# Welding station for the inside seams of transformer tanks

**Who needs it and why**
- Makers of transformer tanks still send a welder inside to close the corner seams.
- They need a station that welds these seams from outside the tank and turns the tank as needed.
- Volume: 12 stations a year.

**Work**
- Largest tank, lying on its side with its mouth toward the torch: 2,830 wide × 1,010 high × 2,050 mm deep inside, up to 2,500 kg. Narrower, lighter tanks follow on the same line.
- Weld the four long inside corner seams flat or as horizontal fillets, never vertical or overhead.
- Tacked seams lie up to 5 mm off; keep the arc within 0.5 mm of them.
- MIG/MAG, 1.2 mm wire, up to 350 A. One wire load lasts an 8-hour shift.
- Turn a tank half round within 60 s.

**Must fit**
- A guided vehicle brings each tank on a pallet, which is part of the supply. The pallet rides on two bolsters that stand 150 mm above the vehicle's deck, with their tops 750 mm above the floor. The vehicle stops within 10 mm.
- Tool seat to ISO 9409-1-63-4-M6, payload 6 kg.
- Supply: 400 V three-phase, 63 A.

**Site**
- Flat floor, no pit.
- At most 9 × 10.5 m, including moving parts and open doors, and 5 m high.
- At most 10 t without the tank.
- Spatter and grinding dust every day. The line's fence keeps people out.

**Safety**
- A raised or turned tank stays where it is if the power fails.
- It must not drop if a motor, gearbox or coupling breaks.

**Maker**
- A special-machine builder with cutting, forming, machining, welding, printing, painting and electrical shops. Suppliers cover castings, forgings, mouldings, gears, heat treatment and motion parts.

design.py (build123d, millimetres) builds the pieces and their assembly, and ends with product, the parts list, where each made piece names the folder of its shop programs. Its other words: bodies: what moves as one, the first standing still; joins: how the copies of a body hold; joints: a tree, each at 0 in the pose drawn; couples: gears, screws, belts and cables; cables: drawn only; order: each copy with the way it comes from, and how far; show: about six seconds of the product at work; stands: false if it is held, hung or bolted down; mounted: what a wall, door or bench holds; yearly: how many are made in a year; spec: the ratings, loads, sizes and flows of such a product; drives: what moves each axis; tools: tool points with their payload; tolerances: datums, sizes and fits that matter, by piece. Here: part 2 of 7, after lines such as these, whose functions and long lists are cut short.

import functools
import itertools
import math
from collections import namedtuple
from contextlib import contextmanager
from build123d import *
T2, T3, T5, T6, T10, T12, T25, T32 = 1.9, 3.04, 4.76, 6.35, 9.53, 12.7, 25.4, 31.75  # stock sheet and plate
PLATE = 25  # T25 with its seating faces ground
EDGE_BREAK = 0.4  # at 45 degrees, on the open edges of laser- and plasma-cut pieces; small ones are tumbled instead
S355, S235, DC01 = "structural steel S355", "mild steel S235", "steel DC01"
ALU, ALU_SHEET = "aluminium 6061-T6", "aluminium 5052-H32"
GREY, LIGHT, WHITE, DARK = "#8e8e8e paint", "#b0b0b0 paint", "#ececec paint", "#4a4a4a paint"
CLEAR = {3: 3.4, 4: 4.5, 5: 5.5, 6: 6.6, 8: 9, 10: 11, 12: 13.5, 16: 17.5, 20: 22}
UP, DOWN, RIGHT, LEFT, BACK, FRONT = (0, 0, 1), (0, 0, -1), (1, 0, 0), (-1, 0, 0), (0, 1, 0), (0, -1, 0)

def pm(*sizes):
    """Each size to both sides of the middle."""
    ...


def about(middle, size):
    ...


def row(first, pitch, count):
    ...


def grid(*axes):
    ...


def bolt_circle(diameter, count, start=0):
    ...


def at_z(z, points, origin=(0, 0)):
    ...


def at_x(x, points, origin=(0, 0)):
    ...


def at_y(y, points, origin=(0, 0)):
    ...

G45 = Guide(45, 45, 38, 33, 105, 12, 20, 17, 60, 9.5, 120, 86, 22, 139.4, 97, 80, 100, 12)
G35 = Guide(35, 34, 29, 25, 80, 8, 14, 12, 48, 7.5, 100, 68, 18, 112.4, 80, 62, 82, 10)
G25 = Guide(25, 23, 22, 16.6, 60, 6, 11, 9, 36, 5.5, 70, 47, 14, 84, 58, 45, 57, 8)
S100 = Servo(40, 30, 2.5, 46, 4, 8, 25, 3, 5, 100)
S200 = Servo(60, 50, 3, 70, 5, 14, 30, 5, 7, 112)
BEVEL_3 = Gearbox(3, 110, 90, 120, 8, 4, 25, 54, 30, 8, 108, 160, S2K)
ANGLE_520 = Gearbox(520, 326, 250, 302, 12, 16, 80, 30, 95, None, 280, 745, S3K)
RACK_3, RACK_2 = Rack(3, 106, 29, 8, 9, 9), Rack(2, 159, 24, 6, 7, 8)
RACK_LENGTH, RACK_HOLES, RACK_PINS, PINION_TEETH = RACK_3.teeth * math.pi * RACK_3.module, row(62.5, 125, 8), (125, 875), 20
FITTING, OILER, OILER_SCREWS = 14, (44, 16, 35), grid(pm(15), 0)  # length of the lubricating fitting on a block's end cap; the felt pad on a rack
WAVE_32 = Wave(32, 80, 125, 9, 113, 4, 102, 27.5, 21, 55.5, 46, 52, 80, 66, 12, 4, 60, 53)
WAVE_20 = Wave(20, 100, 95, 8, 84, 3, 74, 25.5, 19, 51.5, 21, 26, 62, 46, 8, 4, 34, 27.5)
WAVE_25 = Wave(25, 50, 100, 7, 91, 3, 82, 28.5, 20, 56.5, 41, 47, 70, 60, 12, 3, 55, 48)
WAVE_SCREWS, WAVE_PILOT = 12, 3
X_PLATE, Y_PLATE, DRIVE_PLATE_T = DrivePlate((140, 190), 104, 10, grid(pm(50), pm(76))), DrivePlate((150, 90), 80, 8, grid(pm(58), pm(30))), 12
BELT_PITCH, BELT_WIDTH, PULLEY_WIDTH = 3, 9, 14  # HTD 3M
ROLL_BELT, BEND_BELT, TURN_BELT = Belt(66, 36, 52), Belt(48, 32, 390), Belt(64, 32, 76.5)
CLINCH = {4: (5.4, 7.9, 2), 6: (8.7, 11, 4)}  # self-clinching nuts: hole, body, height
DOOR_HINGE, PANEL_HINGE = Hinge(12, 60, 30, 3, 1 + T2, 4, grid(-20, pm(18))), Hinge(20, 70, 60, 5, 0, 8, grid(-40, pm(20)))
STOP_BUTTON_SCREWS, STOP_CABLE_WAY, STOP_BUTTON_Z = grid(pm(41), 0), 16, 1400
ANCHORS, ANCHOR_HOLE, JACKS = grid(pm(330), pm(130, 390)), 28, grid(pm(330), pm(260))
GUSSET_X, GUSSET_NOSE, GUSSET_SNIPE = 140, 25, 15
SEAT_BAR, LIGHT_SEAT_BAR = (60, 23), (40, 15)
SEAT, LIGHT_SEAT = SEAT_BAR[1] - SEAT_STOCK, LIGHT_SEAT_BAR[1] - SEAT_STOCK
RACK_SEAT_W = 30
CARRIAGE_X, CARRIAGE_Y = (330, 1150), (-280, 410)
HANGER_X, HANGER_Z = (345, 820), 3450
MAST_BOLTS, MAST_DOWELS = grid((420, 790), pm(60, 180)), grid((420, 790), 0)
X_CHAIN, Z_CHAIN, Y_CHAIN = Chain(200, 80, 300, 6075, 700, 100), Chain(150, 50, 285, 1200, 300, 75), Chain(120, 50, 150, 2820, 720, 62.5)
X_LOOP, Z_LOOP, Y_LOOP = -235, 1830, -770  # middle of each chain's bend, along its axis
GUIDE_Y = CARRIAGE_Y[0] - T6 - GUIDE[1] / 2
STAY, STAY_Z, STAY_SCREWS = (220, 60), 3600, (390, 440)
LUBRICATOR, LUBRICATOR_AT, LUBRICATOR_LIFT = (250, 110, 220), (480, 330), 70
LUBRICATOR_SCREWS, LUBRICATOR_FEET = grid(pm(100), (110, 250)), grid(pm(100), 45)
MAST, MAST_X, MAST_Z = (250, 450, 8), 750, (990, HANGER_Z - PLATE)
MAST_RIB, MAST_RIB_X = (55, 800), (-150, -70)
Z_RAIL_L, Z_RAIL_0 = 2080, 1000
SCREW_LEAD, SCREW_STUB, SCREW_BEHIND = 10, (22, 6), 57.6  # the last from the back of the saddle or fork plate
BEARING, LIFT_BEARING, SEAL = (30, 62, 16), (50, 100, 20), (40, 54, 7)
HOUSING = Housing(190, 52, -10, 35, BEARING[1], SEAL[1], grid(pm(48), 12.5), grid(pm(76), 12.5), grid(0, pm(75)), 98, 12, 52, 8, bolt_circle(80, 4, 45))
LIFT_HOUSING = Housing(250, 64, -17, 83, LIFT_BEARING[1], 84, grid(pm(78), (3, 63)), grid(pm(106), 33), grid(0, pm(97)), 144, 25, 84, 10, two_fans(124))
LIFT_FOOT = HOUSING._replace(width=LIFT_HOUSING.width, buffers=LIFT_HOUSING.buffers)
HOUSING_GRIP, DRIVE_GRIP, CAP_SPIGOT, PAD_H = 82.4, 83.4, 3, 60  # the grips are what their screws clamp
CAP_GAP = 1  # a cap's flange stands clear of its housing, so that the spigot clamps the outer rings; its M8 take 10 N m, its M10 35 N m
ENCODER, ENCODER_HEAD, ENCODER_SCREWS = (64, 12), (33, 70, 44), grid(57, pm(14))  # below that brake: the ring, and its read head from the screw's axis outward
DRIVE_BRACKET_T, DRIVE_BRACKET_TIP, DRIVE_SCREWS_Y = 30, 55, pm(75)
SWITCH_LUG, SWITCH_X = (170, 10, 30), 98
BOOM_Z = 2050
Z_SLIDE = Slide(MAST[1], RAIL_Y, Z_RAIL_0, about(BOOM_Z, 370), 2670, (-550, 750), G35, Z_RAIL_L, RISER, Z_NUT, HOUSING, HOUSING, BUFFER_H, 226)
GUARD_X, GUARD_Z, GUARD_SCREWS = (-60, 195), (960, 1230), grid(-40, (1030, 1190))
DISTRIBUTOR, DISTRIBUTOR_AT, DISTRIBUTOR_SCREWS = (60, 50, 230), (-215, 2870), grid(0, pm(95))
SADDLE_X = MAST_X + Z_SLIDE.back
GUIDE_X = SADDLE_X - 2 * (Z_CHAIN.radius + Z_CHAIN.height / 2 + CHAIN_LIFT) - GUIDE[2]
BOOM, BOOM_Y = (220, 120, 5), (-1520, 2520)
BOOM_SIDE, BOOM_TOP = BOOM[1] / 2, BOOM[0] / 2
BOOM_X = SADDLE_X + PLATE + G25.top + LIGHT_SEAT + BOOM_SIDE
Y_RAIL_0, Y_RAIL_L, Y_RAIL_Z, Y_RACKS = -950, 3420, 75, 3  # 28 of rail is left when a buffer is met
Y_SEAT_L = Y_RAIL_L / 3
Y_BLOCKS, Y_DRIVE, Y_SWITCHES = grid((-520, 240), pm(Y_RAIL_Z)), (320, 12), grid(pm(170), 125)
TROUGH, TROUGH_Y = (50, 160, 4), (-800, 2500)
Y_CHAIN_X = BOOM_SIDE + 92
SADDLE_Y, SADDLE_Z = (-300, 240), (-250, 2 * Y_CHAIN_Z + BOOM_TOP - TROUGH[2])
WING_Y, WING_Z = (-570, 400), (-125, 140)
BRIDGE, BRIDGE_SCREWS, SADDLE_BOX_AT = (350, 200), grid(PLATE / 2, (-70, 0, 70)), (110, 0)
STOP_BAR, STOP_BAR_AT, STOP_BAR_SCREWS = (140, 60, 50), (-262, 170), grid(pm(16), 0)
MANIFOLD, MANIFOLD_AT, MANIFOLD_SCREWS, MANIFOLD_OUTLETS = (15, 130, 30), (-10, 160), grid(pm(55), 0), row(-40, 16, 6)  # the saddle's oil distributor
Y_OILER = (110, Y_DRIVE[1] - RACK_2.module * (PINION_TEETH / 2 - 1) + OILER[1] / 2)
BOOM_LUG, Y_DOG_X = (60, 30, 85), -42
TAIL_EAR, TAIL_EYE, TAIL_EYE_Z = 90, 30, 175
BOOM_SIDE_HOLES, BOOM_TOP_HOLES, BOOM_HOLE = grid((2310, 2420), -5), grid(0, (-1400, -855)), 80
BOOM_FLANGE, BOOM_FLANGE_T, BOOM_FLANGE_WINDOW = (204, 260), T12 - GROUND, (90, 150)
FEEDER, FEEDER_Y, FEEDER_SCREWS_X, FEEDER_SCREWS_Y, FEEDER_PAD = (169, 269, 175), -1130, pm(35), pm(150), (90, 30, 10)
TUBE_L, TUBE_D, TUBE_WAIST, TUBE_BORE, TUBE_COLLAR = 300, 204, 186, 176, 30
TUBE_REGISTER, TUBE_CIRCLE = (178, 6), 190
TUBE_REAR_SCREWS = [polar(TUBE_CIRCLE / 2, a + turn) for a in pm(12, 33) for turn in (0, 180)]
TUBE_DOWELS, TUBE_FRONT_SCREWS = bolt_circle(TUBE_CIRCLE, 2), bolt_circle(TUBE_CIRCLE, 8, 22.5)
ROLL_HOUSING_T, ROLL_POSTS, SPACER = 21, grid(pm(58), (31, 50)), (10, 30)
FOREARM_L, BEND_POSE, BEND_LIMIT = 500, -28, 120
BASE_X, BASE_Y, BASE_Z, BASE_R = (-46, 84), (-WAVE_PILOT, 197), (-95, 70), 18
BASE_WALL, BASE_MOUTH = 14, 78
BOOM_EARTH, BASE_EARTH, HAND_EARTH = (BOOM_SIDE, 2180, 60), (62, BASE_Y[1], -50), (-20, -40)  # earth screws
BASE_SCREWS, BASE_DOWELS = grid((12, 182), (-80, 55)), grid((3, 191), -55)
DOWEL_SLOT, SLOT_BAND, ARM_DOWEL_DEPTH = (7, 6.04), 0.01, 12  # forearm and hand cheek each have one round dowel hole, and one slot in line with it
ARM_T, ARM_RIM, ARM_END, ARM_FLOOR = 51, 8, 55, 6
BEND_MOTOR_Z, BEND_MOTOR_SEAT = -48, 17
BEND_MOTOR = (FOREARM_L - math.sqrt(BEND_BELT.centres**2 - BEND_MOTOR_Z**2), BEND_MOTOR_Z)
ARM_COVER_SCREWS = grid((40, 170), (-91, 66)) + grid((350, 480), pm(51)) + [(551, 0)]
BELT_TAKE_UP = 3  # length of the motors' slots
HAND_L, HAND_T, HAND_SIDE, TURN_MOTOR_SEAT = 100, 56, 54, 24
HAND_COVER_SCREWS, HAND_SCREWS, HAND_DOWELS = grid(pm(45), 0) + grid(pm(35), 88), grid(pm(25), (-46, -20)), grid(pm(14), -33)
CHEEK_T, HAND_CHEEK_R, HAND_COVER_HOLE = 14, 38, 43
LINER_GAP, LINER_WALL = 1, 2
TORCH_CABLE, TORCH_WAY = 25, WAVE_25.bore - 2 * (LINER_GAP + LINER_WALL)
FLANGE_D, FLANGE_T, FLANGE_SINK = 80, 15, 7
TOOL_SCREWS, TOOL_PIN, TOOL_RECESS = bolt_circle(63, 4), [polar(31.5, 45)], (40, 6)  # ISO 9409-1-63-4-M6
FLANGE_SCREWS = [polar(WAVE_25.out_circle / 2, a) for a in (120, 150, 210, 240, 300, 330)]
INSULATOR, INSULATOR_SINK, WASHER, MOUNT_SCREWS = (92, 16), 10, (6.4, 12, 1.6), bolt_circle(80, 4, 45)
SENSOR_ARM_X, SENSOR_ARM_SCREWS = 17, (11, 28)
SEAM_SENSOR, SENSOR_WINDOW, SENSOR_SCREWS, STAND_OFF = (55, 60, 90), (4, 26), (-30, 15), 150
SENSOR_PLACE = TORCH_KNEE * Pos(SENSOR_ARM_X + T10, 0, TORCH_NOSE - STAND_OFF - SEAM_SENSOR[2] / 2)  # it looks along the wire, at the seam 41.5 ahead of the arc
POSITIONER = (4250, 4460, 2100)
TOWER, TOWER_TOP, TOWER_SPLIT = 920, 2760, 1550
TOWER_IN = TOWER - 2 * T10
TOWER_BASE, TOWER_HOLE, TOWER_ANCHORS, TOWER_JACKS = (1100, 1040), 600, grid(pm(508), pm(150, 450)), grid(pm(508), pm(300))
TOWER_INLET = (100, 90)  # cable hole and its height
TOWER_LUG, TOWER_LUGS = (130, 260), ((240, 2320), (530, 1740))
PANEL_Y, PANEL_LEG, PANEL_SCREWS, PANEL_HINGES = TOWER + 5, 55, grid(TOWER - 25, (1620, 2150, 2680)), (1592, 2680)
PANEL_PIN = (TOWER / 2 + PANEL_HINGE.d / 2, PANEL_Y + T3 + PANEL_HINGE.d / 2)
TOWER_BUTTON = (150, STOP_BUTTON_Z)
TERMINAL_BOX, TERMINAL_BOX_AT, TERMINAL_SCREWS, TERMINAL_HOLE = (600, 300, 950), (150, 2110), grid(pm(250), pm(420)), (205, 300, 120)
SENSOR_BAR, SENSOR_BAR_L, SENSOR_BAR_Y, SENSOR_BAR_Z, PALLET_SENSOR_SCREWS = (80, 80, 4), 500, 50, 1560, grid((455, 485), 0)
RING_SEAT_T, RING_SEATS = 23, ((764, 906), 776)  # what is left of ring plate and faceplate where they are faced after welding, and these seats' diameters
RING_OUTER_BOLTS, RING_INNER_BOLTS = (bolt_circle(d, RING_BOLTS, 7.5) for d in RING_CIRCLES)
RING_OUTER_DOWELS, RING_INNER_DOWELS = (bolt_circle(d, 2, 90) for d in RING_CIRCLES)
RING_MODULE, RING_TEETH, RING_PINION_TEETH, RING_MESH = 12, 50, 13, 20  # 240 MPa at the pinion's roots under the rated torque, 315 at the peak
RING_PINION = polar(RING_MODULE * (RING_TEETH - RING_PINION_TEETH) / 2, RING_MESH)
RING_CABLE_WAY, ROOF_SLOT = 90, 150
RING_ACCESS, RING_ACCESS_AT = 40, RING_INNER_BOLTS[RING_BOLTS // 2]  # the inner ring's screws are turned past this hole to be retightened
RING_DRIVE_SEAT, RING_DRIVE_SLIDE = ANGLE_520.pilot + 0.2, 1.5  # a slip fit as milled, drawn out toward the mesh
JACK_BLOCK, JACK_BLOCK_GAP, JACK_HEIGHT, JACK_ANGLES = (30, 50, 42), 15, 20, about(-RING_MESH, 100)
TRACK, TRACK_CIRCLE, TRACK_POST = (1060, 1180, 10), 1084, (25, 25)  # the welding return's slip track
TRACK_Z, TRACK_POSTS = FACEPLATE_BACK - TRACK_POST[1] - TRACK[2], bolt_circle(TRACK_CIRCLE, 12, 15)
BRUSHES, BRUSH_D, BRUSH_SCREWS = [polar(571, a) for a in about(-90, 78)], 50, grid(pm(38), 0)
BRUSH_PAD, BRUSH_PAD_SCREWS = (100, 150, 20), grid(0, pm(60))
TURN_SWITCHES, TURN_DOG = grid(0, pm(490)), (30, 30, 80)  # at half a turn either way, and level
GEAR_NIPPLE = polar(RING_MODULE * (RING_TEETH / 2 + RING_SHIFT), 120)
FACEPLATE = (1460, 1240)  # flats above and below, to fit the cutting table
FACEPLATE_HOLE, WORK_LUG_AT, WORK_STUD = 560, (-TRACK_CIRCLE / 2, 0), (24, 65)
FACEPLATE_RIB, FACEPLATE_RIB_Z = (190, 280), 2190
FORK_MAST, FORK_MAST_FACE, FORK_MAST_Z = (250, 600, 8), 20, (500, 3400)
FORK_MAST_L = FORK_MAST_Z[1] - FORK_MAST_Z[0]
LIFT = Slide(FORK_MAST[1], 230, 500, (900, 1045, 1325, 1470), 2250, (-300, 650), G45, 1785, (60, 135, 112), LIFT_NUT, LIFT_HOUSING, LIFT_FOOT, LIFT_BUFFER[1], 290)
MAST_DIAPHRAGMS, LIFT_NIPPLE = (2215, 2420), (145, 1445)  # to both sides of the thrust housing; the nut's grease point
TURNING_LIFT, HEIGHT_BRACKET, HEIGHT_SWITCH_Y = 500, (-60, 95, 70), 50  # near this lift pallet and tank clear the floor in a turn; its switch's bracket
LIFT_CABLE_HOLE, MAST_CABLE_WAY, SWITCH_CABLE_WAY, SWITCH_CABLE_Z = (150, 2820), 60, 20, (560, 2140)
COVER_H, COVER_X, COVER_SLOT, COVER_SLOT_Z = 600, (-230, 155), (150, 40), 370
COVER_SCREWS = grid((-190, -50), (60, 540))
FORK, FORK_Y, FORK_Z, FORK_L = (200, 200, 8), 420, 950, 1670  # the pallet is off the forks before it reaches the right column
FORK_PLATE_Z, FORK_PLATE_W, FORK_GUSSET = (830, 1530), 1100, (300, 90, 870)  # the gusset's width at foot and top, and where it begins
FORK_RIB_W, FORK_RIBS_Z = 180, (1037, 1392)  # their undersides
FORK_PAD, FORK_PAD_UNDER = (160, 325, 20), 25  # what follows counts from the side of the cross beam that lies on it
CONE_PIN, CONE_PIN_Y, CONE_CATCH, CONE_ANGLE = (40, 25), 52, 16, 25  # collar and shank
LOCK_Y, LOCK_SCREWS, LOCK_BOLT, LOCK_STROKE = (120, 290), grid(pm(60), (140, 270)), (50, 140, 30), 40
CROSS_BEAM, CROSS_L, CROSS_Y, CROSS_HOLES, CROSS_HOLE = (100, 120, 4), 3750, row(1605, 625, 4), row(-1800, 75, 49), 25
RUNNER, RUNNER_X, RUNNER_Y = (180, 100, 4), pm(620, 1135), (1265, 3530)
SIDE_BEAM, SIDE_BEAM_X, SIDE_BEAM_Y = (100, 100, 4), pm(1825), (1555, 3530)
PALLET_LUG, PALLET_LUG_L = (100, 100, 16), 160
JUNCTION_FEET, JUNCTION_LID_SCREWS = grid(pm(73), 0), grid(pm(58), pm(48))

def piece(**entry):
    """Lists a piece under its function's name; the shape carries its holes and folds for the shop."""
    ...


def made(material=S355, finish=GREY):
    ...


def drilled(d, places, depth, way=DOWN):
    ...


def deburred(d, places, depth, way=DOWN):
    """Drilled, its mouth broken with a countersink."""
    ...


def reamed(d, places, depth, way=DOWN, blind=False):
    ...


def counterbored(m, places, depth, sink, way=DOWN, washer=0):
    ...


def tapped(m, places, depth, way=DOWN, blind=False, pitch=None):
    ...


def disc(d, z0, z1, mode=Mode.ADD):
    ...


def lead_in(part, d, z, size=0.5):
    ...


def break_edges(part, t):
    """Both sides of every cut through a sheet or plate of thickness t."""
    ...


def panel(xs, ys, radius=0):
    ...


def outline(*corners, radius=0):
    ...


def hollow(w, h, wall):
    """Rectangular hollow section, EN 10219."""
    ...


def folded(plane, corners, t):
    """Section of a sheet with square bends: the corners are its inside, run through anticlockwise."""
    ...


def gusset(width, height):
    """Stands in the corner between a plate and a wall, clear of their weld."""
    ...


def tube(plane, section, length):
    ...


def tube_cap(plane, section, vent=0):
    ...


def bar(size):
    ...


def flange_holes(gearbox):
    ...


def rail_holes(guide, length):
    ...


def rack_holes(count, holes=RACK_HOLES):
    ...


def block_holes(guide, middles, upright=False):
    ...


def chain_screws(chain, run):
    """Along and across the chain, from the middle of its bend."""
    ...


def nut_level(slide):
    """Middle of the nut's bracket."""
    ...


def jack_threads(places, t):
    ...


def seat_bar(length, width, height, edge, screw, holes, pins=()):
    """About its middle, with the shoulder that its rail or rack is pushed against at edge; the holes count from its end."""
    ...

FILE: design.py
@made(S235)
def make_guide_stay():
    with BuildPart() as stay:
        extrude(Plane.XZ * panel((0, STAY[0]), about(0, STAY[1]), 5), amount=T6)
        drilled(CLEAR[10], at_y(0, grid(STAY_SCREWS, 0), (-GUIDE_X, 0)), T6, FRONT)
    return stay.part


@made(S235, DARK)
def make_lubricator_bracket():
    width = LUBRICATOR[0] + 40
    with BuildPart() as bracket:
        extrude(folded(Plane.YZ, [(T5, LUBRICATOR_LIFT + LUBRICATOR[2]), (T5, T5), (70, T5)], T5), amount=width / 2, both=True)
        drilled(CLEAR[6], at_y(0, LUBRICATOR_SCREWS), T5, BACK)
        drilled(CLEAR[10], at_z(T5, LUBRICATOR_FEET), T5)
    return bracket.part


# ================================================================ hanging mast, and what it shares with the fork lift
@made()
def make_hanging_mast():
    depth, width, wall = MAST
    with BuildPart() as mast:
        extrude(Pos(-depth / 2, 0) * hollow(*MAST), amount=MAST_Z[1] - MAST_Z[0])
        tapped(6, at_y(-width / 2, GUARD_SCREWS, (0, -MAST_Z[0])), wall, BACK)
        tapped(6, at_y(width / 2, GUARD_SCREWS, (0, -MAST_Z[0])), wall, FRONT)
        tapped(6, at_y(-width / 2, DISTRIBUTOR_SCREWS, (DISTRIBUTOR_AT[0], DISTRIBUTOR_AT[1] - MAST_Z[0])), wall, BACK)
    return mast.part


@made()
def make_mast_flange():
    with BuildPart() as plate:
        extrude(panel(HANGER_X, pm(CARRIAGE_Y[0])), amount=PLATE)
        break_edges(plate, PLATE)
        drilled(CLEAR[16], at_z(PLATE, MAST_BOLTS), PLATE)
        reamed(16, at_z(PLATE, MAST_DOWELS), PLATE)
    return plate.part


@made()
def make_mast_rib():
    return gusset(*MAST_RIB)


@made()
def make_mast_cap():
    with BuildPart() as cap:
        add(tube_cap(Plane.XY, MAST, vent=20))
        chamfer([edge for face in cap.faces().filter_by(Plane.XY) for edge in face.outer_wire().edges()], EDGE_BREAK)
    return cap.part


@made(DC01)
def make_foot_guard():
    (back, front), side = GUARD_X, MAST[1] / 2
    with BuildPart() as guard:
        extrude(folded(Plane.XY, [(back, -side), (front, -side), (front, side), (back, side)], T2), amount=GUARD_Z[1] - GUARD_Z[0])
        break_edges(guard, T2)
        drilled(CLEAR[6], at_y(-side, GUARD_SCREWS, (0, -GUARD_Z[0])), T2, FRONT)
        drilled(CLEAR[6], at_y(side, GUARD_SCREWS, (0, -GUARD_Z[0])), T2, BACK)
    return guard.part


@made()
def make_z_rail_seat():
    return seat_bar(Z_RAIL_L, SEAT_BAR[0], SEAT, G35.width / 2, G35.screw, rail_holes(G35, Z_RAIL_L))


@made()
def make_lift_rail_seat():
    return seat_bar(LIFT.rail, SEAT_BAR[0], SEAT, G45.width / 2, G45.screw, rail_holes(G45, LIFT.rail))


def housing_pad(housing, height):
    """Its dowels take the screw's thrust both ways."""
    with BuildPart() as pad:
        extrude(Plane.YZ * panel(about(0, housing.width), about((housing.low + housing.high) / 2, height)), amount=SEAT)
        tapped(16, at_x(SEAT, housing.screws), SEAT, LEFT)
        reamed(16, at_x(SEAT, housing.dowels), SEAT, LEFT)
    return pad.part


@made()
def make_housing_pad():
    return housing_pad(HOUSING, PAD_H)


@made()
def make_lift_housing_pad():
    return housing_pad(LIFT_HOUSING, LIFT_HOUSING.high - LIFT_HOUSING.low)


@made()
def make_drive_pad():
    with BuildPart() as pad:
        extrude(Plane.YZ * panel(about(0, HOUSING.width), about(0, DRIVE_BRACKET_T)), amount=SEAT)
        tapped(12, grid(SEAT, DRIVE_SCREWS_Y, 0), SEAT, LEFT)
    return pad.part


@made()
def make_switch_lug():
    length, t, width = SWITCH_LUG
    with BuildPart() as lug:
        extrude(Plane.ZX * panel(about(0, width), (width / 2 - length, width / 2)), amount=t)
        tapped(12, [(0, t, 0)], t, FRONT, pitch=1)
    return lug.part


def bearing_housing(size, slide):
    foot = SEAT - slide.screw_x
    with BuildPart() as housing:
        with BuildSketch(Plane.XY.offset(size.low)):
            add(panel((foot, size.tip), about(0, size.width)))
            Circle(size.throat / 2, mode=Mode.SUBTRACT)
        extrude(amount=size.high - size.low)
        disc(size.bore, 0, size.high, Mode.SUBTRACT)  # H7
        lead_in(housing, size.bore, size.high, 1)
        counterbored(16, at_x(size.tip, size.screws), size.tip - foot, round(size.tip - foot - HOUSING_GRIP), LEFT)
        reamed(16, at_x(foot, size.dowels), 24, RIGHT, blind=True)
        tapped(size.cap_screw, at_z(size.high, size.cap_screws), 2 * size.cap_screw, blind=True)
        tapped(8, at_z(size.low, size.buffers), 16, UP, blind=True)
    return housing.part


@made()
def make_bearing_housing():
    return bearing_housing(HOUSING, Z_SLIDE)


@made()
def make_lift_thrust_housing():  # its two rows of screws stay shut to 7.3 kN m, twice the tilt of the lift's peak force
    return bearing_housing(LIFT_HOUSING, LIFT)


@made()
def make_lift_foot_housing():
    return bearing_housing(LIFT_FOOT, LIFT)


def bearing_cap(size):
    bore, pilot, rim = size.cap_bore / 2, size.bore / 2 - 0.05, size.cap_d / 2
    with BuildPart() as cap:
        revolve(Plane.XZ * outline((bore, -CAP_SPIGOT), (pilot, -CAP_SPIGOT), (pilot, CAP_GAP), (rim, CAP_GAP), (rim, size.cap_t), (bore, size.cap_t)))
        lead_in(cap, 2 * pilot, -CAP_SPIGOT)
        drilled(CLEAR[size.cap_screw], at_z(size.cap_t, size.cap_screws), size.cap_t)
    return cap.part


@made("steel C45", "blackened steel")
def make_bearing_cap():
    return bearing_cap(HOUSING)


@made("steel C45", "blackened steel")
def make_lift_bearing_cap():
    with BuildPart() as cap:
        add(bearing_cap(LIFT_HOUSING))
        tapped(4, at_z(LIFT_HOUSING.cap_t, ENCODER_SCREWS), 10, blind=True)  # for the encoder's read head
    return cap.part


@made("steel C45", "blackened steel")
def make_bearing_spacer():
    d, length = BEARING[1] - 0.1, BEARING[2]
    with BuildPart() as spacer:
        revolve(Plane.XZ * panel((HOUSING.cap_bore / 2, d / 2), (0, length)))
        lead_in(spacer, d, length)
    return spacer.part


def nut_bracket(slide):
    size = slide.nut
    with BuildPart() as bracket:
        with BuildSketch():
            add(panel((-size.back, SCREW_BEHIND), about(0, slide.head.width)))
            Circle(size.d / 2, mode=Mode.SUBTRACT)  # H7
        extrude(amount=size.height / 2, both=True)
        lead_in(bracket, size.d, -size.height / 2)
        tapped(size.screw, at_z(-size.height / 2, size.screws), 2.5 * size.screw, UP, blind=True)
        tapped(size.bolt, at_x(SCREW_BEHIND, size.bolts), 2 * size.bolt, LEFT, blind=True)
        reamed(16, at_x(SCREW_BEHIND, size.dowels), 22, LEFT, blind=True)
    return bracket.part


@made()
def make_nut_bracket():
    return nut_bracket(Z_SLIDE)


@made()
def make_lift_nut_bracket():
    return nut_bracket(LIFT)


def drive_bracket(slide):
    foot = SEAT - slide.screw_x
    with BuildPart() as bracket:
        with BuildSketch():
            add(panel((foot, DRIVE_BRACKET_TIP), about(0, HOUSING.width)))
            Circle(BEVEL_3.pilot / 2, mode=Mode.SUBTRACT)  # H7 for the gearbox's pilot
        extrude(amount=-DRIVE_BRACKET_T)
        lead_in(bracket, BEVEL_3.pilot, 0)
        drilled(CLEAR[BEVEL_3.screw], at_z(0, flange_holes(BEVEL_3)), DRIVE_BRACKET_T)
        counterbored(12, grid(DRIVE_BRACKET_TIP, DRIVE_SCREWS_Y, -DRIVE_BRACKET_T / 2), DRIVE_BRACKET_TIP - foot, round(DRIVE_BRACKET_TIP - foot - DRIVE_GRIP), LEFT)
    return bracket.part


@made()
def make_drive_bracket():
    return drive_bracket(Z_SLIDE)


@made()
def make_lift_drive_bracket():  # one for the gearbox and one for the screw's brake
    return drive_bracket(LIFT)


def riser(slide):
    with BuildPart() as part:
        with BuildSketch(Plane.YZ):
            Rectangle(*slide.riser[1:])
        extrude(amount=slide.riser[0])
        drilled(CLEAR[slide.guide.thread], at_x(0, block_holes(slide.guide, [(0, 0)], upright=True)), slide.riser[0], RIGHT)
    return part.part


@made()
def make_z_riser():
    return riser(Z_SLIDE)


@made()
def make_lift_riser():
    return riser(LIFT)


def slide_screws(slide):
    return block_holes(slide.guide, grid(pm(slide.rail_y), slide.blocks), upright=True)


def slide_plate_holes(slide, level):
    drilled(CLEAR[slide.guide.thread], at_x(0, slide_screws(slide), (0, -level)), PLATE, RIGHT)
    drilled(CLEAR[slide.nut.bolt], at_x(0, slide.nut.bolts, (0, nut_level(slide) - level)), PLATE, RIGHT)
    reamed(16, at_x(0, slide.nut.dowels, (0, nut_level(slide) - level)), PLATE, RIGHT)


# ================================================================ saddle and boom
@made()
def make_saddle():
    with BuildPart() as saddle:
        with BuildSketch(Plane.YZ) as cross:
            add(panel(SADDLE_Y, SADDLE_Z))
            add(panel(WING_Y, WING_Z))
            fillet(cross.vertices(), 15)
            with Locations(Y_DRIVE):
                RectangleRounded(Y_PLATE.opening, Y_PLATE.opening, 8, mode=Mode.SUBTRACT)
        extrude(amount=PLATE)
        break_edges(saddle, PLATE)
        slide_plate_holes(Z_SLIDE, BOOM_Z)
        drilled(CLEAR[G25.thread], at_x(0, block_holes(G25, Y_BLOCKS)), PLATE, RIGHT)
        tapped(Y_PLATE.screw, at_x(0, [p[::-1] for p in Y_PLATE.screws], Y_DRIVE), PLATE, RIGHT)
        drilled(CLEAR[12], at_x(0, STOP_BAR_SCREWS, STOP_BAR_AT), PLATE, RIGHT)
        tapped(12, at_x(0, Y_SWITCHES), PLATE, RIGHT, pitch=1)
        tapped(5, at_x(PLATE, MANIFOLD_SCREWS, MANIFOLD_AT), 12, LEFT, blind=True)
        drilled(CLEAR[5], at_x(0, OILER_SCREWS, Y_OILER), PLATE, RIGHT)
        tapped(6, [(0, GUIDE_Y + y, Z_LOOP - BOOM_Z + z) for z, y in chain_screws(Z_CHAIN, Z_CHAIN.second)], 12, RIGHT, blind=True)
        tapped(8, at_z(SADDLE_Z[1], BRIDGE_SCREWS), 20, blind=True)
    return saddle.part


@made(S235)
def make_chain_bridge():
    with BuildPart() as bridge:
        extrude(panel((0, BRIDGE[0]), about(0, BRIDGE[1]), 10), amount=T10)
        break_edges(bridge, T10)
        drilled(CLEAR[8], at_z(T10, BRIDGE_SCREWS), T10)
        tapped(6, [(BOOM_X + Y_CHAIN_X - SADDLE_X + x, Y_LOOP + y, T10) for y, x in chain_screws(Y_CHAIN, Y_CHAIN.second)], T10)
        tapped(5, at_z(T10, JUNCTION_FEET, SADDLE_BOX_AT), T10)
    return bridge.part


@made()
def make_stop_bar():
    length, width, height = STOP_BAR
    with BuildPart() as stop:
        with BuildSketch(Plane.YZ):
            Rectangle(width, height)
        extrude(amount=length)
        tapped(12, at_x(0, STOP_BAR_SCREWS), 24, RIGHT, blind=True)
        for y, way in zip(pm(width / 2), (BACK, FRONT)):
            tapped(8, [(BOOM_X - SADDLE_X - PLATE, y, 0)], 16, way, blind=True)
    return stop.part


@made()
def make_boom():
    with BuildPart() as boom:
        extrude(Plane.ZX.offset(BOOM_Y[0]) * hollow(*BOOM), amount=BOOM_Y[1] - BOOM_Y[0])
        drilled(BOOM_HOLE, at_x(BOOM_SIDE, BOOM_SIDE_HOLES), BOOM[2], LEFT)
        drilled(BOOM_HOLE, at_z(BOOM_TOP, BOOM_TOP_HOLES), BOOM[2])
        tapped(6, [BOOM_EARTH], BOOM[2], LEFT)
    return boom.part


@made()
def make_feeder_pad():
    with BuildPart() as pad:
        add(bar(FEEDER_PAD))
        tapped(6, grid(FEEDER_SCREWS_X, 0, FEEDER_PAD[2]), FEEDER_PAD[2])
    return pad.part


@made(finish=WHITE)
def make_boom_tail():
    with BuildPart() as cap:
        with BuildSketch(Plane.ZX):
            RectangleRounded(BOOM[0], BOOM[1], 2 * BOOM[2])
            add(panel((0, TAIL_EYE_Z), about(0, TAIL_EAR)))
            with Locations((TAIL_EYE_Z, 0)):  # lifting eye
                Circle(TAIL_EAR / 2)
                Circle(TAIL_EYE / 2, mode=Mode.SUBTRACT)
        extrude(amount=T5)
        break_edges(cap, T5)
    return cap.part


@made()
def make_boom_flange():
    with BuildPart() as flange:
        with BuildSketch():
            RectangleRounded(*BOOM_FLANGE, 30)
            RectangleRounded(*BOOM_FLANGE_WINDOW, 20, mode=Mode.SUBTRACT)
        extrude(amount=BOOM_FLANGE_T)
        break_edges(flange, BOOM_FLANGE_T)
        drilled(CLEAR[6], at_z(BOOM_FLANGE_T, TUBE_REAR_SCREWS), BOOM_FLANGE_T)
        reamed(6, at_z(BOOM_FLANGE_T, TUBE_DOWELS), BOOM_FLANGE_T)
    return flange.part


@made()
def make_y_rail_seat():
    return seat_bar(Y_SEAT_L, LIGHT_SEAT_BAR[0], LIGHT_SEAT, G25.width / 2, G25.screw, rail_holes(G25, Y_SEAT_L))


@made()
def make_y_rack_seat():
    return seat_bar(Y_RACKS * RACK_LENGTH, RACK_SEAT_W, LIGHT_SEAT, RACK_2.hole_back, RACK_2.screw, rack_holes(Y_RACKS), rack_holes(Y_RACKS, RACK_PINS))


@made(S235)
def make_chain_trough():
    height, width, wall = TROUGH
    with BuildPart() as trough:
        with BuildSketch(Plane.ZX.offset(TROUGH_Y[0])):
            add(panel((0, height), (0, width)))
            add(panel((wall, height), (wall, width - wall)), mode=Mode.SUBTRACT)
        extrude(amount=TROUGH_Y[1] - TROUGH_Y[0])
        drilled(CLEAR[6], [(Y_CHAIN_X - BOOM_SIDE + x, Y_LOOP + y, 0) for y, x in chain_screws(Y_CHAIN, Y_CHAIN.first)], wall, UP)
    return trough.part


@made()
def make_boom_lug():
    return bar(BOOM_LUG)


# ================================================================ wrist
@made(ALU, WHITE)
def make_wrist_tube():
    r, waist, bore, register = TUBE_D / 2, TUBE_WAIST / 2, TUBE_BORE / 2, TUBE_REGISTER[0] / 2
    floor = TUBE_L - TUBE_REGISTER[1] - 1
    with BuildPart() as shell:
        revolve(Plane.XZ * outline(
            (bore, 0), (r, 0), (r, TUBE_COLLAR), (waist, 2 * TUBE_COLLAR), (waist, TUBE_L - 2 * TUBE_COLLAR), (r, TUBE_L - TUBE_COLLAR),
            (r, TUBE_L), (register, TUBE_L), (register, floor), (bore, floor)))
        lead_in(shell, 2 * register, TUBE_L)
        tapped(6, at_z(0, TUBE_REAR_SCREWS), 16, UP, blind=True)
        reamed(6, at_z(0, TUBE_DOWELS), 12, UP, blind=True)
        tapped(6, at_z(TUBE_L, TUBE_FRONT_SCREWS), 16, blind=True)
    return shell.part


@made(ALU, WHITE)
def make_roll_housing():
    spigot, back = TUBE_REGISTER[0] - 0.12, -ROLL_HOUSING_T - TUBE_REGISTER[1]
    with BuildPart() as housing:
        revolve(Plane.XZ * outline(
            (WAVE_32.body / 2, back), (spigot / 2, back), (spigot / 2, -ROLL_HOUSING_T), (TUBE_D / 2, -ROLL_HOUSING_T), (TUBE_D / 2, 0), (WAVE_32.body / 2, 0)))
        lead_in(housing, spigot, back)
        lead_in(housing, WAVE_32.body, 0)
        drilled(CLEAR[6], at_z(0, TUBE_FRONT_SCREWS), ROLL_HOUSING_T)
        tapped(WAVE_32.screw, at_z(0, bolt_circle(WAVE_32.circle, WAVE_SCREWS)), 13, blind=True)
        tapped(5, at_z(back, ROLL_POSTS), 12, UP, blind=True)
    return housing.part


@made(S235, "zinc steel")
def make_roll_motor_plate():
    with BuildPart() as plate:
        with BuildSketch():
            add(panel(pm(70), (19, TUBE_BORE), 5))
            Circle(TUBE_BORE / 2 - 1.5, mode=Mode.INTERSECT)
            with Locations((0, ROLL_BELT.centres)):
                Circle(S200.pilot / 2 + 0.2, mode=Mode.SUBTRACT)
            with Locations(*ROLL_POSTS):  # slots to tension the belt
                SlotCenterToCenter(BELT_TAKE_UP, 6, rotation=90, mode=Mode.SUBTRACT)
        extrude(amount=T6)
        tapped(S200.screw, at_z(T6, bolt_circle(S200.circle, 4, 45), (0, ROLL_BELT.centres)), T6)
    return plate.part


def base_room():
    """The bend motor's room, with a boss left in each corner."""
    (y0, y1), (z0, z1) = BASE_Y, BASE_Z
    with BuildSketch() as room:
        add(panel((y0 + BASE_WALL, y1 - BASE_WALL), (z0 + 22, z1 - 22), 10))
        add(panel((y0 + 26, y1 - 26), (z0 + 8, z1 - 8), 10))
    return room.sketch


@made(ALU, WHITE)
def make_forearm_base():
    with BuildPart() as base:
        with BuildSketch(Plane.YZ.offset(BASE_X[0])):
            add(panel(BASE_Y, BASE_Z, BASE_R))
            add(base_room(), mode=Mode.SUBTRACT)
        extrude(amount=BASE_X[1] - BASE_X[0])
        with Locations(Plane.ZX):
            disc(WAVE_32.face, -WAVE_PILOT, 0, Mode.SUBTRACT)  # H7 on the reducer's output
            disc(WAVE_32.shaft + 3, 0, BASE_WALL, Mode.SUBTRACT)
            disc(BASE_MOUTH, BASE_Y[1] - BASE_WALL - 2, BASE_Y[1], Mode.SUBTRACT)  # for the cables, and the driver
        chamfer(base.faces().sort_by(Axis.Y)[0].inner_wires().edges(), 0.5)
        drilled(CLEAR[WAVE_32.out_screw], at_y(0, bolt_circle(WAVE_32.out_circle, WAVE_32.out_count)), BASE_WALL - WAVE_PILOT, BACK)
        tapped(6, at_x(BASE_X[1], BASE_SCREWS), 18, LEFT, blind=True)
        reamed(6, at_x(BASE_X[1], BASE_DOWELS), 12, LEFT, blind=True)
        tapped(4, at_x(BASE_X[0], BASE_SCREWS), 10, RIGHT, blind=True)
        tapped(6, [BASE_EARTH], BASE_WALL, FRONT)
    return base.part


@made(ALU_SHEET, WHITE)
def make_forearm_lid():
    with BuildPart() as lid:
        extrude(Plane.YZ * panel(BASE_Y, BASE_Z, BASE_R), amount=T3)
        drilled(CLEAR[4], at_x(0, BASE_SCREWS), T3, RIGHT)
    return lid.part


def arm_outline(inset=0):
    (y0, y1), (z0, z1) = BASE_Y, BASE_Z
    with BuildSketch() as shape:
        add(outline((y0, z0), (y1, z0), (330, -ARM_END), (FOREARM_L, -ARM_END), (FOREARM_L, ARM_END), (300, ARM_END), (y1, z1), (y0, z1)))
        fillet(shape.vertices().filter_by_position(Axis.X, y1, FOREARM_L - 1), 100)
        fillet(shape.vertices().group_by(Axis.X)[0], BASE_R)
        with Locations((FOREARM_L, 0)):
            Circle(ARM_END)
        if inset:
            offset(amount=-inset)
    return shape.sketch


def arm_hollow():
    return outline((205, -70), (330, -42), (435, -42), (435, 42), (300, 42), (205, 52), radius=12)


def motor_seat(servo):
    """Room for a motor's flange, which slides along x to tension its belt."""
    return panel(about(0, servo.square + 6 + BELT_TAKE_UP), about(0, servo.square + 6), 6)


def motor_slots(servo):
    with BuildSketch() as slots:
        SlotCenterToCenter(BELT_TAKE_UP, servo.pilot + 0.2)
        with Locations(*bolt_circle(servo.circle, 4, 45)):
            SlotCenterToCenter(BELT_TAKE_UP, CLEAR[servo.screw])
    return slots.sketch


def dowel_slot(place, round_hole):
    """It points at the round hole, so that it clocks the piece and leaves the dowels' distance free."""
    with BuildSketch() as slot:
        with Locations(place):
            SlotOverall(*DOWEL_SLOT, rotation=math.degrees(math.atan2(round_hole[1] - place[1], round_hole[0] - place[0])))
    return slot.sketch


@made(ALU, WHITE)
def make_forearm():
    with BuildPart() as arm:
        extrude(arm_outline(), amount=ARM_T)
        extrude(Pos(0, 0, WAVE_20.depth) * arm_outline(ARM_RIM), amount=ARM_T, mode=Mode.SUBTRACT)  # the belt's room
        extrude(Pos(0, 0, ARM_FLOOR) * arm_hollow(), amount=ARM_T, mode=Mode.SUBTRACT)
        extrude(Pos(*BEND_MOTOR) * motor_seat(S200), amount=BEND_MOTOR_SEAT, mode=Mode.SUBTRACT)
        extrude(Pos(*BEND_MOTOR) * motor_slots(S200), amount=WAVE_20.depth, mode=Mode.SUBTRACT)
        with Locations((FOREARM_L, 0)):
            disc(WAVE_20.body, 0, ARM_T, Mode.SUBTRACT)  # H7
        lead_in(arm, WAVE_20.body, 0)
        tapped(WAVE_20.screw, at_z(0, bolt_circle(WAVE_20.circle, WAVE_SCREWS), (FOREARM_L, 0)), 10, UP, blind=True)
        drilled(CLEAR[6], at_z(0, BASE_SCREWS), WAVE_20.depth, UP)
        reamed(6, at_z(0, BASE_DOWELS[1:]), ARM_DOWEL_DEPTH, UP, blind=True)
        extrude(dowel_slot(*BASE_DOWELS), amount=ARM_DOWEL_DEPTH, mode=Mode.SUBTRACT)
        tapped(4, at_z(ARM_T, ARM_COVER_SCREWS), 10, blind=True)
    return arm.part


@made(ALU_SHEET, WHITE)
def make_belt_cover():
    with BuildPart() as cover:
        extrude(arm_outline(), amount=T2)
        break_edges(cover, T2)
        drilled(CLEAR[4], at_z(T2, ARM_COVER_SCREWS), T2)
    return cover.part


def hand_outline():
    return outline((-HAND_SIDE, -HAND_SIDE), (HAND_SIDE, -HAND_SIDE), (HAND_SIDE, 46), (36, 112), (-36, 112), (-HAND_SIDE, 46), radius=12)


def hand_room():
    return outline((-36, -36), (36, -36), (36, 26), (25, 104), (-25, 104), (-36, 26), radius=7)


TURN_MOTOR = Pos(0, TURN_BELT.centres) * Rot(0, 0, 90)


@made(ALU, WHITE)
def make_hand_housing():
    with BuildPart() as hand:
        extrude(hand_outline(), amount=-HAND_T)
        extrude(Pos(0, 0, -WAVE_25.depth) * hand_room(), amount=-HAND_T, mode=Mode.SUBTRACT)  # the belt's room
        extrude(TURN_MOTOR * motor_seat(S100), amount=-TURN_MOTOR_SEAT, mode=Mode.SUBTRACT)
        extrude(TURN_MOTOR * motor_slots(S100), amount=-WAVE_25.depth, mode=Mode.SUBTRACT)
        disc(WAVE_25.body, -WAVE_25.depth - 1, 0, Mode.SUBTRACT)  # H7
        lead_in(hand, WAVE_25.body, 0)
        tapped(WAVE_25.screw, at_z(0, bolt_circle(WAVE_25.circle, WAVE_SCREWS)), 11, blind=True)
        tapped(5, at_x(HAND_SIDE, HAND_SCREWS), 10, LEFT, blind=True)
        reamed(6, at_x(HAND_SIDE, HAND_DOWELS), 10, LEFT, blind=True)
        tapped(4, at_z(-HAND_T, HAND_COVER_SCREWS), 10, UP, blind=True)
        tapped(6, at_x(-HAND_SIDE, [HAND_EARTH]), 12, RIGHT, blind=True)
    return hand.part


@made(ALU_SHEET, WHITE)
def make_hand_cover():
    with BuildPart() as cover:
        with BuildSketch():
            add(hand_outline())
            Circle(HAND_COVER_HOLE / 2, mode=Mode.SUBTRACT)
        extrude(amount=T3)
        drilled(CLEAR[4], at_z(T3, HAND_COVER_SCREWS), T3)
    return cover.part


def hand_cheek_outline():
    with BuildSketch() as shape:
        add(panel((0, HAND_L), pm(HAND_CHEEK_R)))
        fillet(shape.vertices().group_by(Axis.X)[-1], 12)
        Circle(HAND_CHEEK_R)
    return shape.sketch


def on_cheek(points):
    return [(HAND_L + z, y) for y, z in points]


@made(ALU, WHITE)
def make_hand_cheek():
    with BuildPart() as cheek:
        extrude(hand_cheek_outline(), amount=CHEEK_T)
        disc(WAVE_20.face, CHEEK_T - WAVE_PILOT, CHEEK_T, Mode.SUBTRACT)  # H7 on the reducer's output
        disc(WAVE_20.shaft + 2, 0, CHEEK_T, Mode.SUBTRACT)
        lead_in(cheek, WAVE_20.face, CHEEK_T)
        drilled(CLEAR[WAVE_20.out_screw], at_z(CHEEK_T - WAVE_PILOT, bolt_circle(WAVE_20.out_circle, WAVE_20.out_count)), CHEEK_T - WAVE_PILOT)
        counterbored(5, at_z(CHEEK_T, on_cheek(HAND_SCREWS)), CHEEK_T, 6)
        reamed(6, at_z(CHEEK_T, on_cheek(HAND_DOWELS[1:])), CHEEK_T)
        extrude(dowel_slot(*on_cheek(HAND_DOWELS)), amount=CHEEK_T, mode=Mode.SUBTRACT)
    return cheek.part


@made(ALU, "anodised aluminium")
def make_tool_flange():
    relief, recess, pilot = WAVE_25.shaft / 2 + 1, TOOL_RECESS[0] / 2, WAVE_25.face / 2
    with BuildPart() as flange:
        revolve(Plane.XZ * outline(
            (pilot, -WAVE_PILOT), (FLANGE_D / 2, -WAVE_PILOT), (FLANGE_D / 2, FLANGE_T), (recess, FLANGE_T), (recess, 2), (relief, 2), (relief, 0), (pilot, 0)))
        lead_in(flange, 2 * pilot, -WAVE_PILOT)
        lead_in(flange, 2 * recess, FLANGE_T)
        counterbored(WAVE_25.out_screw, at_z(FLANGE_T, FLANGE_SCREWS), FLANGE_T, FLANGE_SINK)
        tapped(6, at_z(FLANGE_T, TOOL_SCREWS), FLANGE_T)
        reamed(6, at_z(FLANGE_T, TOOL_PIN), FLANGE_T)
    return flange.part


@made("phenolic laminate", "#9a9a9a plastic")
def make_insulator():  # keeps the welding current out of the wrist
    (d, t), bore, spigot = INSULATOR, TORCH_WAY / 2, TOOL_RECESS[0] - 0.06
    with BuildPart() as insulator:
        revolve(Plane.XZ * outline((bore, -3), (spigot / 2, -3), (spigot / 2, 0), (d / 2, 0), (d / 2, t), (bore, t)))
        lead_in(insulator, spigot, -3)
        counterbored(6, at_z(t, TOOL_SCREWS), t, INSULATOR_SINK, washer=WASHER[1])
        tapped(5, at_z(t, MOUNT_SCREWS), t)
        reamed(6, at_z(t, TOOL_PIN), t)
    return insulator.part


def cable_liner(wave, seat, height):
    """Keeps the cables off the reducer's spinning shaft; its collar is glued in before the output's face."""
    with BuildPart() as liner:
        disc(wave.bore - 2 * LINER_GAP, 1 - wave.length - PULLEY_WIDTH, height)
        disc(seat - 0.3, 2, height)
        lead_in(liner, seat - 0.3, 2, 0.3)
        Hole(wave.bore / 2 - LINER_GAP - LINER_WALL)
    return liner.part


@made("PA12", "white plastic")
def make_roll_cable_liner():
    return cable_liner(WAVE_32, WAVE_32.shaft + 3, BASE_WALL - WAVE_PILOT)

@made("PA12", "white plastic")
def make_turn_cable_liner():
    return cable_liner(WAVE_25, TOOL_RECESS[0], FLANGE_T - TOOL_RECESS[1])


@made(ALU_SHEET, WHITE)
def make_sensor_arm():  # on the torch itself, so that a knock on the sensor trips the collision switch
    with BuildPart() as arm:
        extrude(Plane.YZ.offset(SENSOR_ARM_X) * outline((14, 2), (14, 40), (-14, 120), (-32, 120), (-62, 68), (-14, 2), radius=5), amount=T10)
        drilled(CLEAR[5], grid(SENSOR_ARM_X + T10, 0, SENSOR_ARM_SCREWS) + [tuple((SENSOR_PLACE * Pos(0, 0, z)).position) for z in SENSOR_SCREWS], T10, LEFT)
    return arm.part


# ================================================================ positioner
@piece(material=S355, finish=GREY, threads=jack_threads(TOWER_JACKS, T25))
def make_tower_base():
    with BuildPart() as plate:
        with BuildSketch():
            RectangleRounded(*TOWER_BASE, 15)
            RectangleRounded(TOWER_HOLE + 160, TOWER_HOLE + 160, 80, mode=Mode.SUBTRACT)
        extrude(amount=T25)
        break_edges(plate, T25)
        drilled(ANCHOR_HOLE, at_z(T25, TOWER_ANCHORS), T25)
        tapped(20, at_z(T25, TOWER_JACKS), T25)
    return plate.part


def tower_wall():
    extrude(panel(about(0, T10), (0, TOWER)), amount=TOWER_TOP - T10 - T25)


@made()
def make_tower_side():
    with BuildPart() as side:
        tower_wall()
        for z in PANEL_HINGES:
            tapped(PANEL_HINGE.screw, at_x(T10 / 2, PANEL_HINGE.screws, (PANEL_PIN[1], z - T25)), T10, LEFT)
        drilled(10, [(T10 / 2, SENSOR_BAR_Y, SENSOR_BAR_Z - T25)], T10, LEFT)  # for the pallet sensor's cable
    return side.part


@made()
def make_tower_left_side():
    button = (TOWER_BUTTON[0], TOWER_BUTTON[1] - T25)
    with BuildPart() as side:
        tower_wall()
        tapped(6, at_x(T10 / 2, PANEL_SCREWS, (0, -T25)), T10, LEFT)
        tapped(4, at_x(T10 / 2, STOP_BUTTON_SCREWS, button), T10, LEFT)
        drilled(STOP_CABLE_WAY, at_x(T10 / 2, [button]), T10, LEFT)
    return side.part


@made()
def make_tower_front():
    return bar((TOWER_IN, T10, TOWER_SPLIT - T25))


@made()
def make_tower_back():
    with BuildPart() as plate:
        with BuildSketch(Plane.XZ):
            add(panel(about(0, TOWER_IN), (0, TOWER_SPLIT - T25)))
            with Locations((0, TOWER_INLET[1])):
                Circle(TOWER_INLET[0] / 2, mode=Mode.SUBTRACT)
        extrude(amount=T10 / 2, both=True)
    return plate.part


@made()
def make_tower_shelf():
    with BuildPart() as plate:
        with BuildSketch() as sketch:
            Rectangle(TOWER_IN, TOWER_IN)
            chamfer(sketch.vertices(), GUSSET_SNIPE)
            Circle(TOWER_HOLE / 2, mode=Mode.SUBTRACT)
        extrude(amount=T6)
    return plate.part


def ring_drive_seat():
    with BuildSketch() as seat:
        with Locations(RING_PINION):
            SlotCenterToCenter(RING_DRIVE_SLIDE, RING_DRIVE_SEAT, rotation=RING_MESH)
    return seat.sketch


@made()
def make_ring_plate():
    back = -RING_SEAT_T
    with BuildPart() as plate:
        with BuildSketch(Plane.XY.offset(back)):
            add(panel(about(0, TOWER_IN), (TOWER_SPLIT - POSITIONER[2], TOWER_TOP - T10 - POSITIONER[2])))
            add(ring_drive_seat(), mode=Mode.SUBTRACT)
        extrude(amount=T25)
        chamfer(plate.faces().sort_by(Axis.Z)[0].inner_wires().edges(), 1)
        add(ring(*RING_SEATS[0], T25), mode=Mode.SUBTRACT)
        Hole(RING_CABLE_WAY / 2)
        with Locations(RING_ACCESS_AT):
            Hole(RING_ACCESS / 2)
        with Locations(*BRUSHES):
            Hole(BRUSH_D / 2 + 10)
        drilled(CLEAR[20], at_z(back, RING_OUTER_BOLTS), T25, UP)
        reamed(16, at_z(back, RING_OUTER_DOWELS), T25, UP)
        tapped(ANGLE_520.screw, at_z(back, flange_holes(ANGLE_520), RING_PINION), T25, UP)
        for brush in BRUSHES:
            tapped(8, at_z(back, BRUSH_PAD_SCREWS, brush), T25, UP)
        tapped(8, at_z(back, [GEAR_NIPPLE]), T25, UP)
        tapped(12, at_z(back, TURN_SWITCHES), T25, UP, pitch=1)
    return plate.part


@made()
def make_jack_block():
    with BuildPart() as nut:
        add(bar(JACK_BLOCK))
        tapped(20, [(JACK_BLOCK[0] / 2, 0, JACK_HEIGHT)], JACK_BLOCK[0], LEFT)
    return nut.part


@made("phenolic laminate", "#7a4a2a plastic")
def make_brush_pad():  # holds a brush clear of the ring plate; no screw touches both
    with BuildPart() as pad:
        add(bar(BRUSH_PAD))
        Hole((BRUSH_D + 1) / 2)
        drilled(CLEAR[8], at_z(BRUSH_PAD[2], BRUSH_PAD_SCREWS), BRUSH_PAD[2])
        tapped(6, at_z(BRUSH_PAD[2], BRUSH_SCREWS), BRUSH_PAD[2])
    return pad.part


@made("copper", "copper")
def make_slip_track():  # a hoop of busbar, its butt brazed and dressed flush
    with BuildPart() as track:
        add(ring(*TRACK))
        drilled(CLEAR[8], at_z(TRACK[2], TRACK_POSTS), TRACK[2])
        drilled(CLEAR[12], at_z(TRACK[2], [WORK_LUG_AT]), TRACK[2])
    return track.part


@made("copper", "copper")
def make_work_stud():  # stands on the slip track, and passes through the faceplate without touching it
    d, length = WORK_STUD
    with BuildPart() as stud:
        disc(d, 0, length)
        tapped(12, [(0, 0, 0)], 20, UP, blind=True)
        tapped(12, [(0, 0, length)], 20, blind=True)
    return stud.part


@made()
def make_turn_dog():
    return bar(TURN_DOG)


@made(S235)
def make_height_bracket():
    back, front, out = HEIGHT_BRACKET
    with BuildPart() as bracket:
        extrude(folded(Plane.XY, [(back, T6), (front, T6), (front, out)], T6), amount=20, both=True)
        tapped(12, [(front + T6, HEIGHT_SWITCH_Y, 0)], T6, LEFT, pitch=1)
    return bracket.part


@made()
def make_tower_roof():
    neck = RING_SEAT_T + ANGLE_520.length
    with BuildPart() as plate:
        with BuildSketch():
            add(panel(about(0, TOWER), (0, PANEL_Y + T3)))
            with Locations((RING_PINION[0], TOWER)):  # the gearbox's neck slides in from behind
                SlotCenterToCenter(2 * (TOWER - neck), ROOF_SLOT, rotation=90, mode=Mode.SUBTRACT)
        extrude(amount=T10)
        break_edges(plate, T10)
    return plate.part


@made()
def make_lifting_lug():
    with BuildPart() as lug:
        with BuildSketch(Plane.XZ):
            add(outline((0, 0), (TOWER_LUG[0], 0), (TOWER_LUG[0], 60), (GUSSET_NOSE, TOWER_LUG[1]), (0, TOWER_LUG[1])))
            with Locations((70, 55)):
                Circle(18, mode=Mode.SUBTRACT)
        extrude(amount=T12 / 2, both=True)
    return lug.part


@made(S235)
def make_sensor_bar():
    with BuildPart() as arm:
        extrude(Plane.YZ * hollow(*SENSOR_BAR), amount=SENSOR_BAR_L)
        drilled(CLINCH[6][0], at_y(-SENSOR_BAR[0] / 2, PALLET_SENSOR_SCREWS), SENSOR_BAR[2], BACK)
    return arm.part


@made(DC01)
def make_tower_panel():
    side = TOWER / 2
    with BuildPart() as cover:
        extrude(folded(Plane.XY, [(side - 1, 0), (-side, 0), (-side, -PANEL_LEG)], T3), amount=TOWER_TOP - T10 - TOWER_SPLIT - 1)
        break_edges(cover, T3)
        drilled(CLEAR[6], at_x(-side, PANEL_SCREWS, (-PANEL_Y, -TOWER_SPLIT)), T3, LEFT)
        box = (TERMINAL_BOX_AT[0], TERMINAL_BOX_AT[1] - TOWER_SPLIT)
        drilled(CLEAR[8], at_y(0, TERMINAL_SCREWS, box), T3, BACK)
        drilled(TERMINAL_HOLE[2], at_y(0, [TERMINAL_HOLE[:2]], box), T3, BACK)
    return cover.part


@made()
def make_faceplate():
    with BuildPart() as plate:
        with BuildSketch(Plane.XY.offset(RING_SEAT_T)):
            Circle(FACEPLATE[0] / 2)
            Rectangle(FACEPLATE[0] + 1, FACEPLATE[1], mode=Mode.INTERSECT)
            Circle(FACEPLATE_HOLE / 2, mode=Mode.SUBTRACT)
            with Locations(WORK_LUG_AT):
                Circle(WORK_STUD[0] / 2 + 10, mode=Mode.SUBTRACT)
        extrude(amount=-T25)
        break_edges(plate, T25)
        disc(RING_SEATS[1], -T25, 0, Mode.SUBTRACT)
        tapped(20, at_z(RING_SEAT_T, RING_INNER_BOLTS), T25)
        reamed(16, at_z(RING_SEAT_T, RING_INNER_DOWELS), T25)
        tapped(8, at_z(RING_SEAT_T, TRACK_POSTS), T25)
    return plate.part


@made()
def make_faceplate_rib():
    return gusset(*FACEPLATE_RIB)


@made()
def make_fork_mast_face():  # thick, as the upper blocks pull on a rail with up to 97 kN
    with BuildPart() as face:
        extrude(panel((-FORK_MAST_FACE, 0), about(0, FORK_MAST[1])), amount=FORK_MAST_L)
        drilled(40, at_x(0, [LIFT_CABLE_HOLE], (0, -FORK_MAST_Z[0])), FORK_MAST_FACE, LEFT)
    return face.part


@made()
def make_fork_mast_side():
    depth, _, wall = FORK_MAST
    with BuildPart() as side:
        extrude(panel((wall - depth, -FORK_MAST_FACE), about(0, wall)), amount=FORK_MAST_L)
        for level in row(FORK_MAST_L - COVER_H, -COVER_H, 2):
            tapped(6, at_y(-wall / 2, COVER_SCREWS, (0, level)), wall, BACK)
        drilled(SWITCH_CABLE_WAY, at_y(-wall / 2, grid(-depth / 2, SWITCH_CABLE_Z), (0, -FORK_MAST_Z[0])), wall, BACK)
    return side.part


@made()
def make_fork_mast_back():
    depth, width, wall = FORK_MAST
    with BuildPart() as back:
        extrude(panel((-depth, wall - depth), about(0, width)), amount=FORK_MAST_L)
        drilled(MAST_CABLE_WAY, [(-depth, 0, POSITIONER[2] - FORK_MAST_Z[0])], wall, RIGHT)
    return back.part


@made()
def make_fork_mast_diaphragm():
    depth, width, wall = FORK_MAST
    with BuildPart() as plate:
        with BuildSketch() as sketch:
            add(panel((wall - depth, -FORK_MAST_FACE), about(0, width - 2 * wall)))
            chamfer(sketch.vertices(), GUSSET_SNIPE)
            with Locations((-depth / 2, LIFT_CABLE_HOLE[0])):
                Circle(MAST_CABLE_WAY / 2, mode=Mode.SUBTRACT)
        extrude(amount=T6)
    return plate.part


@made()
def make_fork_mast_spine():  # behind the thrust housing, from one diaphragm to the other
    with BuildPart() as rib:
        extrude(panel((-FORK_MAST_FACE - 150, -FORK_MAST_FACE), about(0, T12)), amount=MAST_DIAPHRAGMS[1] - MAST_DIAPHRAGMS[0] - T6)
    return rib.part


@made()
def make_fork_mast_roof():
    with BuildPart() as plate:
        extrude(panel((-FORK_MAST[0], COVER_X[1] + T2), about(0, FORK_MAST[1] + 2 * T2), 5), amount=T5)
        break_edges(plate, T5)
    return plate.part


@made(DC01)
def make_lift_cover():
    (back, front), side = COVER_X, FORK_MAST[1] / 2
    with BuildPart() as cover:
        extrude(folded(Plane.XY, [(back, -side), (front, -side), (front, side), (back, side)], T2), amount=COVER_H - 3)
        with BuildSketch(Plane.YZ.offset(front)):
            with Locations((0, COVER_SLOT_Z)):
                SlotOverall(*COVER_SLOT)
        extrude(amount=T2, mode=Mode.SUBTRACT)
        break_edges(cover, T2)
        drilled(CLEAR[6], at_y(-side, COVER_SCREWS), T2, FRONT)
        drilled(CLEAR[6], at_y(side, COVER_SCREWS), T2, BACK)
    return cover.part


@made()
def make_fork_plate():
    with BuildPart() as plate:
        extrude(Plane.YZ * panel(about(0, FORK_PLATE_W), (0, FORK_PLATE_Z[1] - FORK_PLATE_Z[0]), 15), amount=PLATE)
        break_edges(plate, PLATE)
        slide_plate_holes(LIFT, FORK_PLATE_Z[0])
        tapped(8, at_x(0, [LIFT_NIPPLE], (0, -FORK_PLATE_Z[0])), PLATE, RIGHT)
    return plate.part


@made()
def make_fork():
    return tube(Plane.YZ, FORK, FORK_L)


@made()
def make_fork_tip():
    return tube_cap(Plane.YZ, FORK, vent=10)


@made()
def make_fork_gusset():  # laps a side wall of the fork
    foot, top, start = FORK_GUSSET
    height, lap = FORK_RIBS_Z[1] - start, 2 * (FORK_Z - start)
    with BuildPart() as plate:
        extrude(Plane.XZ * outline((0, 0), (foot, 0), (foot, lap), (top, height), (0, height)), amount=T12 / 2, both=True)
        break_edges(plate, T12)
    return plate.part


@made()
def make_fork_lower_rib():
    with BuildPart() as rib:
        extrude(panel((0, FORK_RIB_W), pm(FORK_Y - FORK[0] / 2 - T12)), amount=T12)
        break_edges(rib, T12)
    return rib.part


@made()
def make_fork_upper_rib():
    end, nose, knee = FORK_PLATE_W / 2 - 5, FORK_GUSSET[1] + 10, FORK_Y - FORK[0] / 2
    with BuildPart() as rib:
        extrude(outline((0, -end), (nose, -end), (FORK_RIB_W, -knee), (FORK_RIB_W, knee), (nose, end), (0, end)), amount=T12)
        break_edges(rib, T12)
    return rib.part


@made()
def make_fork_pad():
    width, length, t = FORK_PAD
    with BuildPart() as pad:
        extrude(panel(about(0, width), (-FORK_PAD_UNDER, length - FORK_PAD_UNDER)), amount=-t)
        tapped(12, at_z(0, LOCK_SCREWS), t)
        reamed(CONE_PIN[1], [(0, CONE_PIN_Y, 0)], t)
    return pad.part


@made("steel C45", "blackened steel")
def make_cone_pin():  # draws in a pallet that is set down as much as 15 aside
    r, shank, foot, collar = CONE_PIN[0] / 2, CONE_PIN[1] / 2 + 0.02, 1 - FORK_PAD[2], PALLET_LUG[2]
    tip = collar + round(CONE_CATCH / math.tan(math.radians(CONE_ANGLE)))
    with BuildPart() as pin:
        revolve(Plane.XZ * outline((0, foot), (shank, foot), (shank, 0), (r, 0), (r, collar), (r - CONE_CATCH, tip), (0, tip)))
        lead_in(pin, 2 * shank, foot, 1)
    return pin.part


# ================================================================ pallet
@made(finish=WHITE)
def make_cross_beam():
    width, _, wall = CROSS_BEAM
    with BuildPart() as beam:
        extrude(Plane.YZ * hollow(*CROSS_BEAM), amount=CROSS_L / 2, both=True)
        deburred(CROSS_HOLE, grid(CROSS_HOLES, -width / 2, 0), wall, BACK)
        deburred(CROSS_HOLE, grid(CROSS_HOLES, width / 2, 0), wall, FRONT)
    return beam.part


@made(finish=WHITE)
def make_cross_beam_cap():
    return tube_cap(Plane.YZ, CROSS_BEAM)


@made(finish=WHITE)
def make_runner():
    return tube(Plane.ZX, RUNNER, RUNNER_Y[1] - RUNNER_Y[0])


@made(finish=WHITE)
def make_runner_cap():
    return tube_cap(Plane.ZX, RUNNER)


@made(finish=WHITE)
def make_side_beam():
    return tube(Plane.ZX, SIDE_BEAM, SIDE_BEAM_Y[1] - SIDE_BEAM_Y[0])


@made(finish=WHITE)
def make_side_beam_cap():
    return tube_cap(Plane.ZX, SIDE_BEAM)


@made(finish=WHITE)
def make_pallet_lug():
    foot, height, wall = PALLET_LUG
    with BuildPart() as lug:
        extrude(Plane.YZ * outline((0, 0), (foot, 0), (foot, wall), (wall, wall), (wall, height), (0, height)), amount=PALLET_LUG_L / 2, both=True)
        drilled(CONE_PIN[0] + 0.5, [(0, CONE_PIN_Y, 0)], wall, UP)
    return lug.part
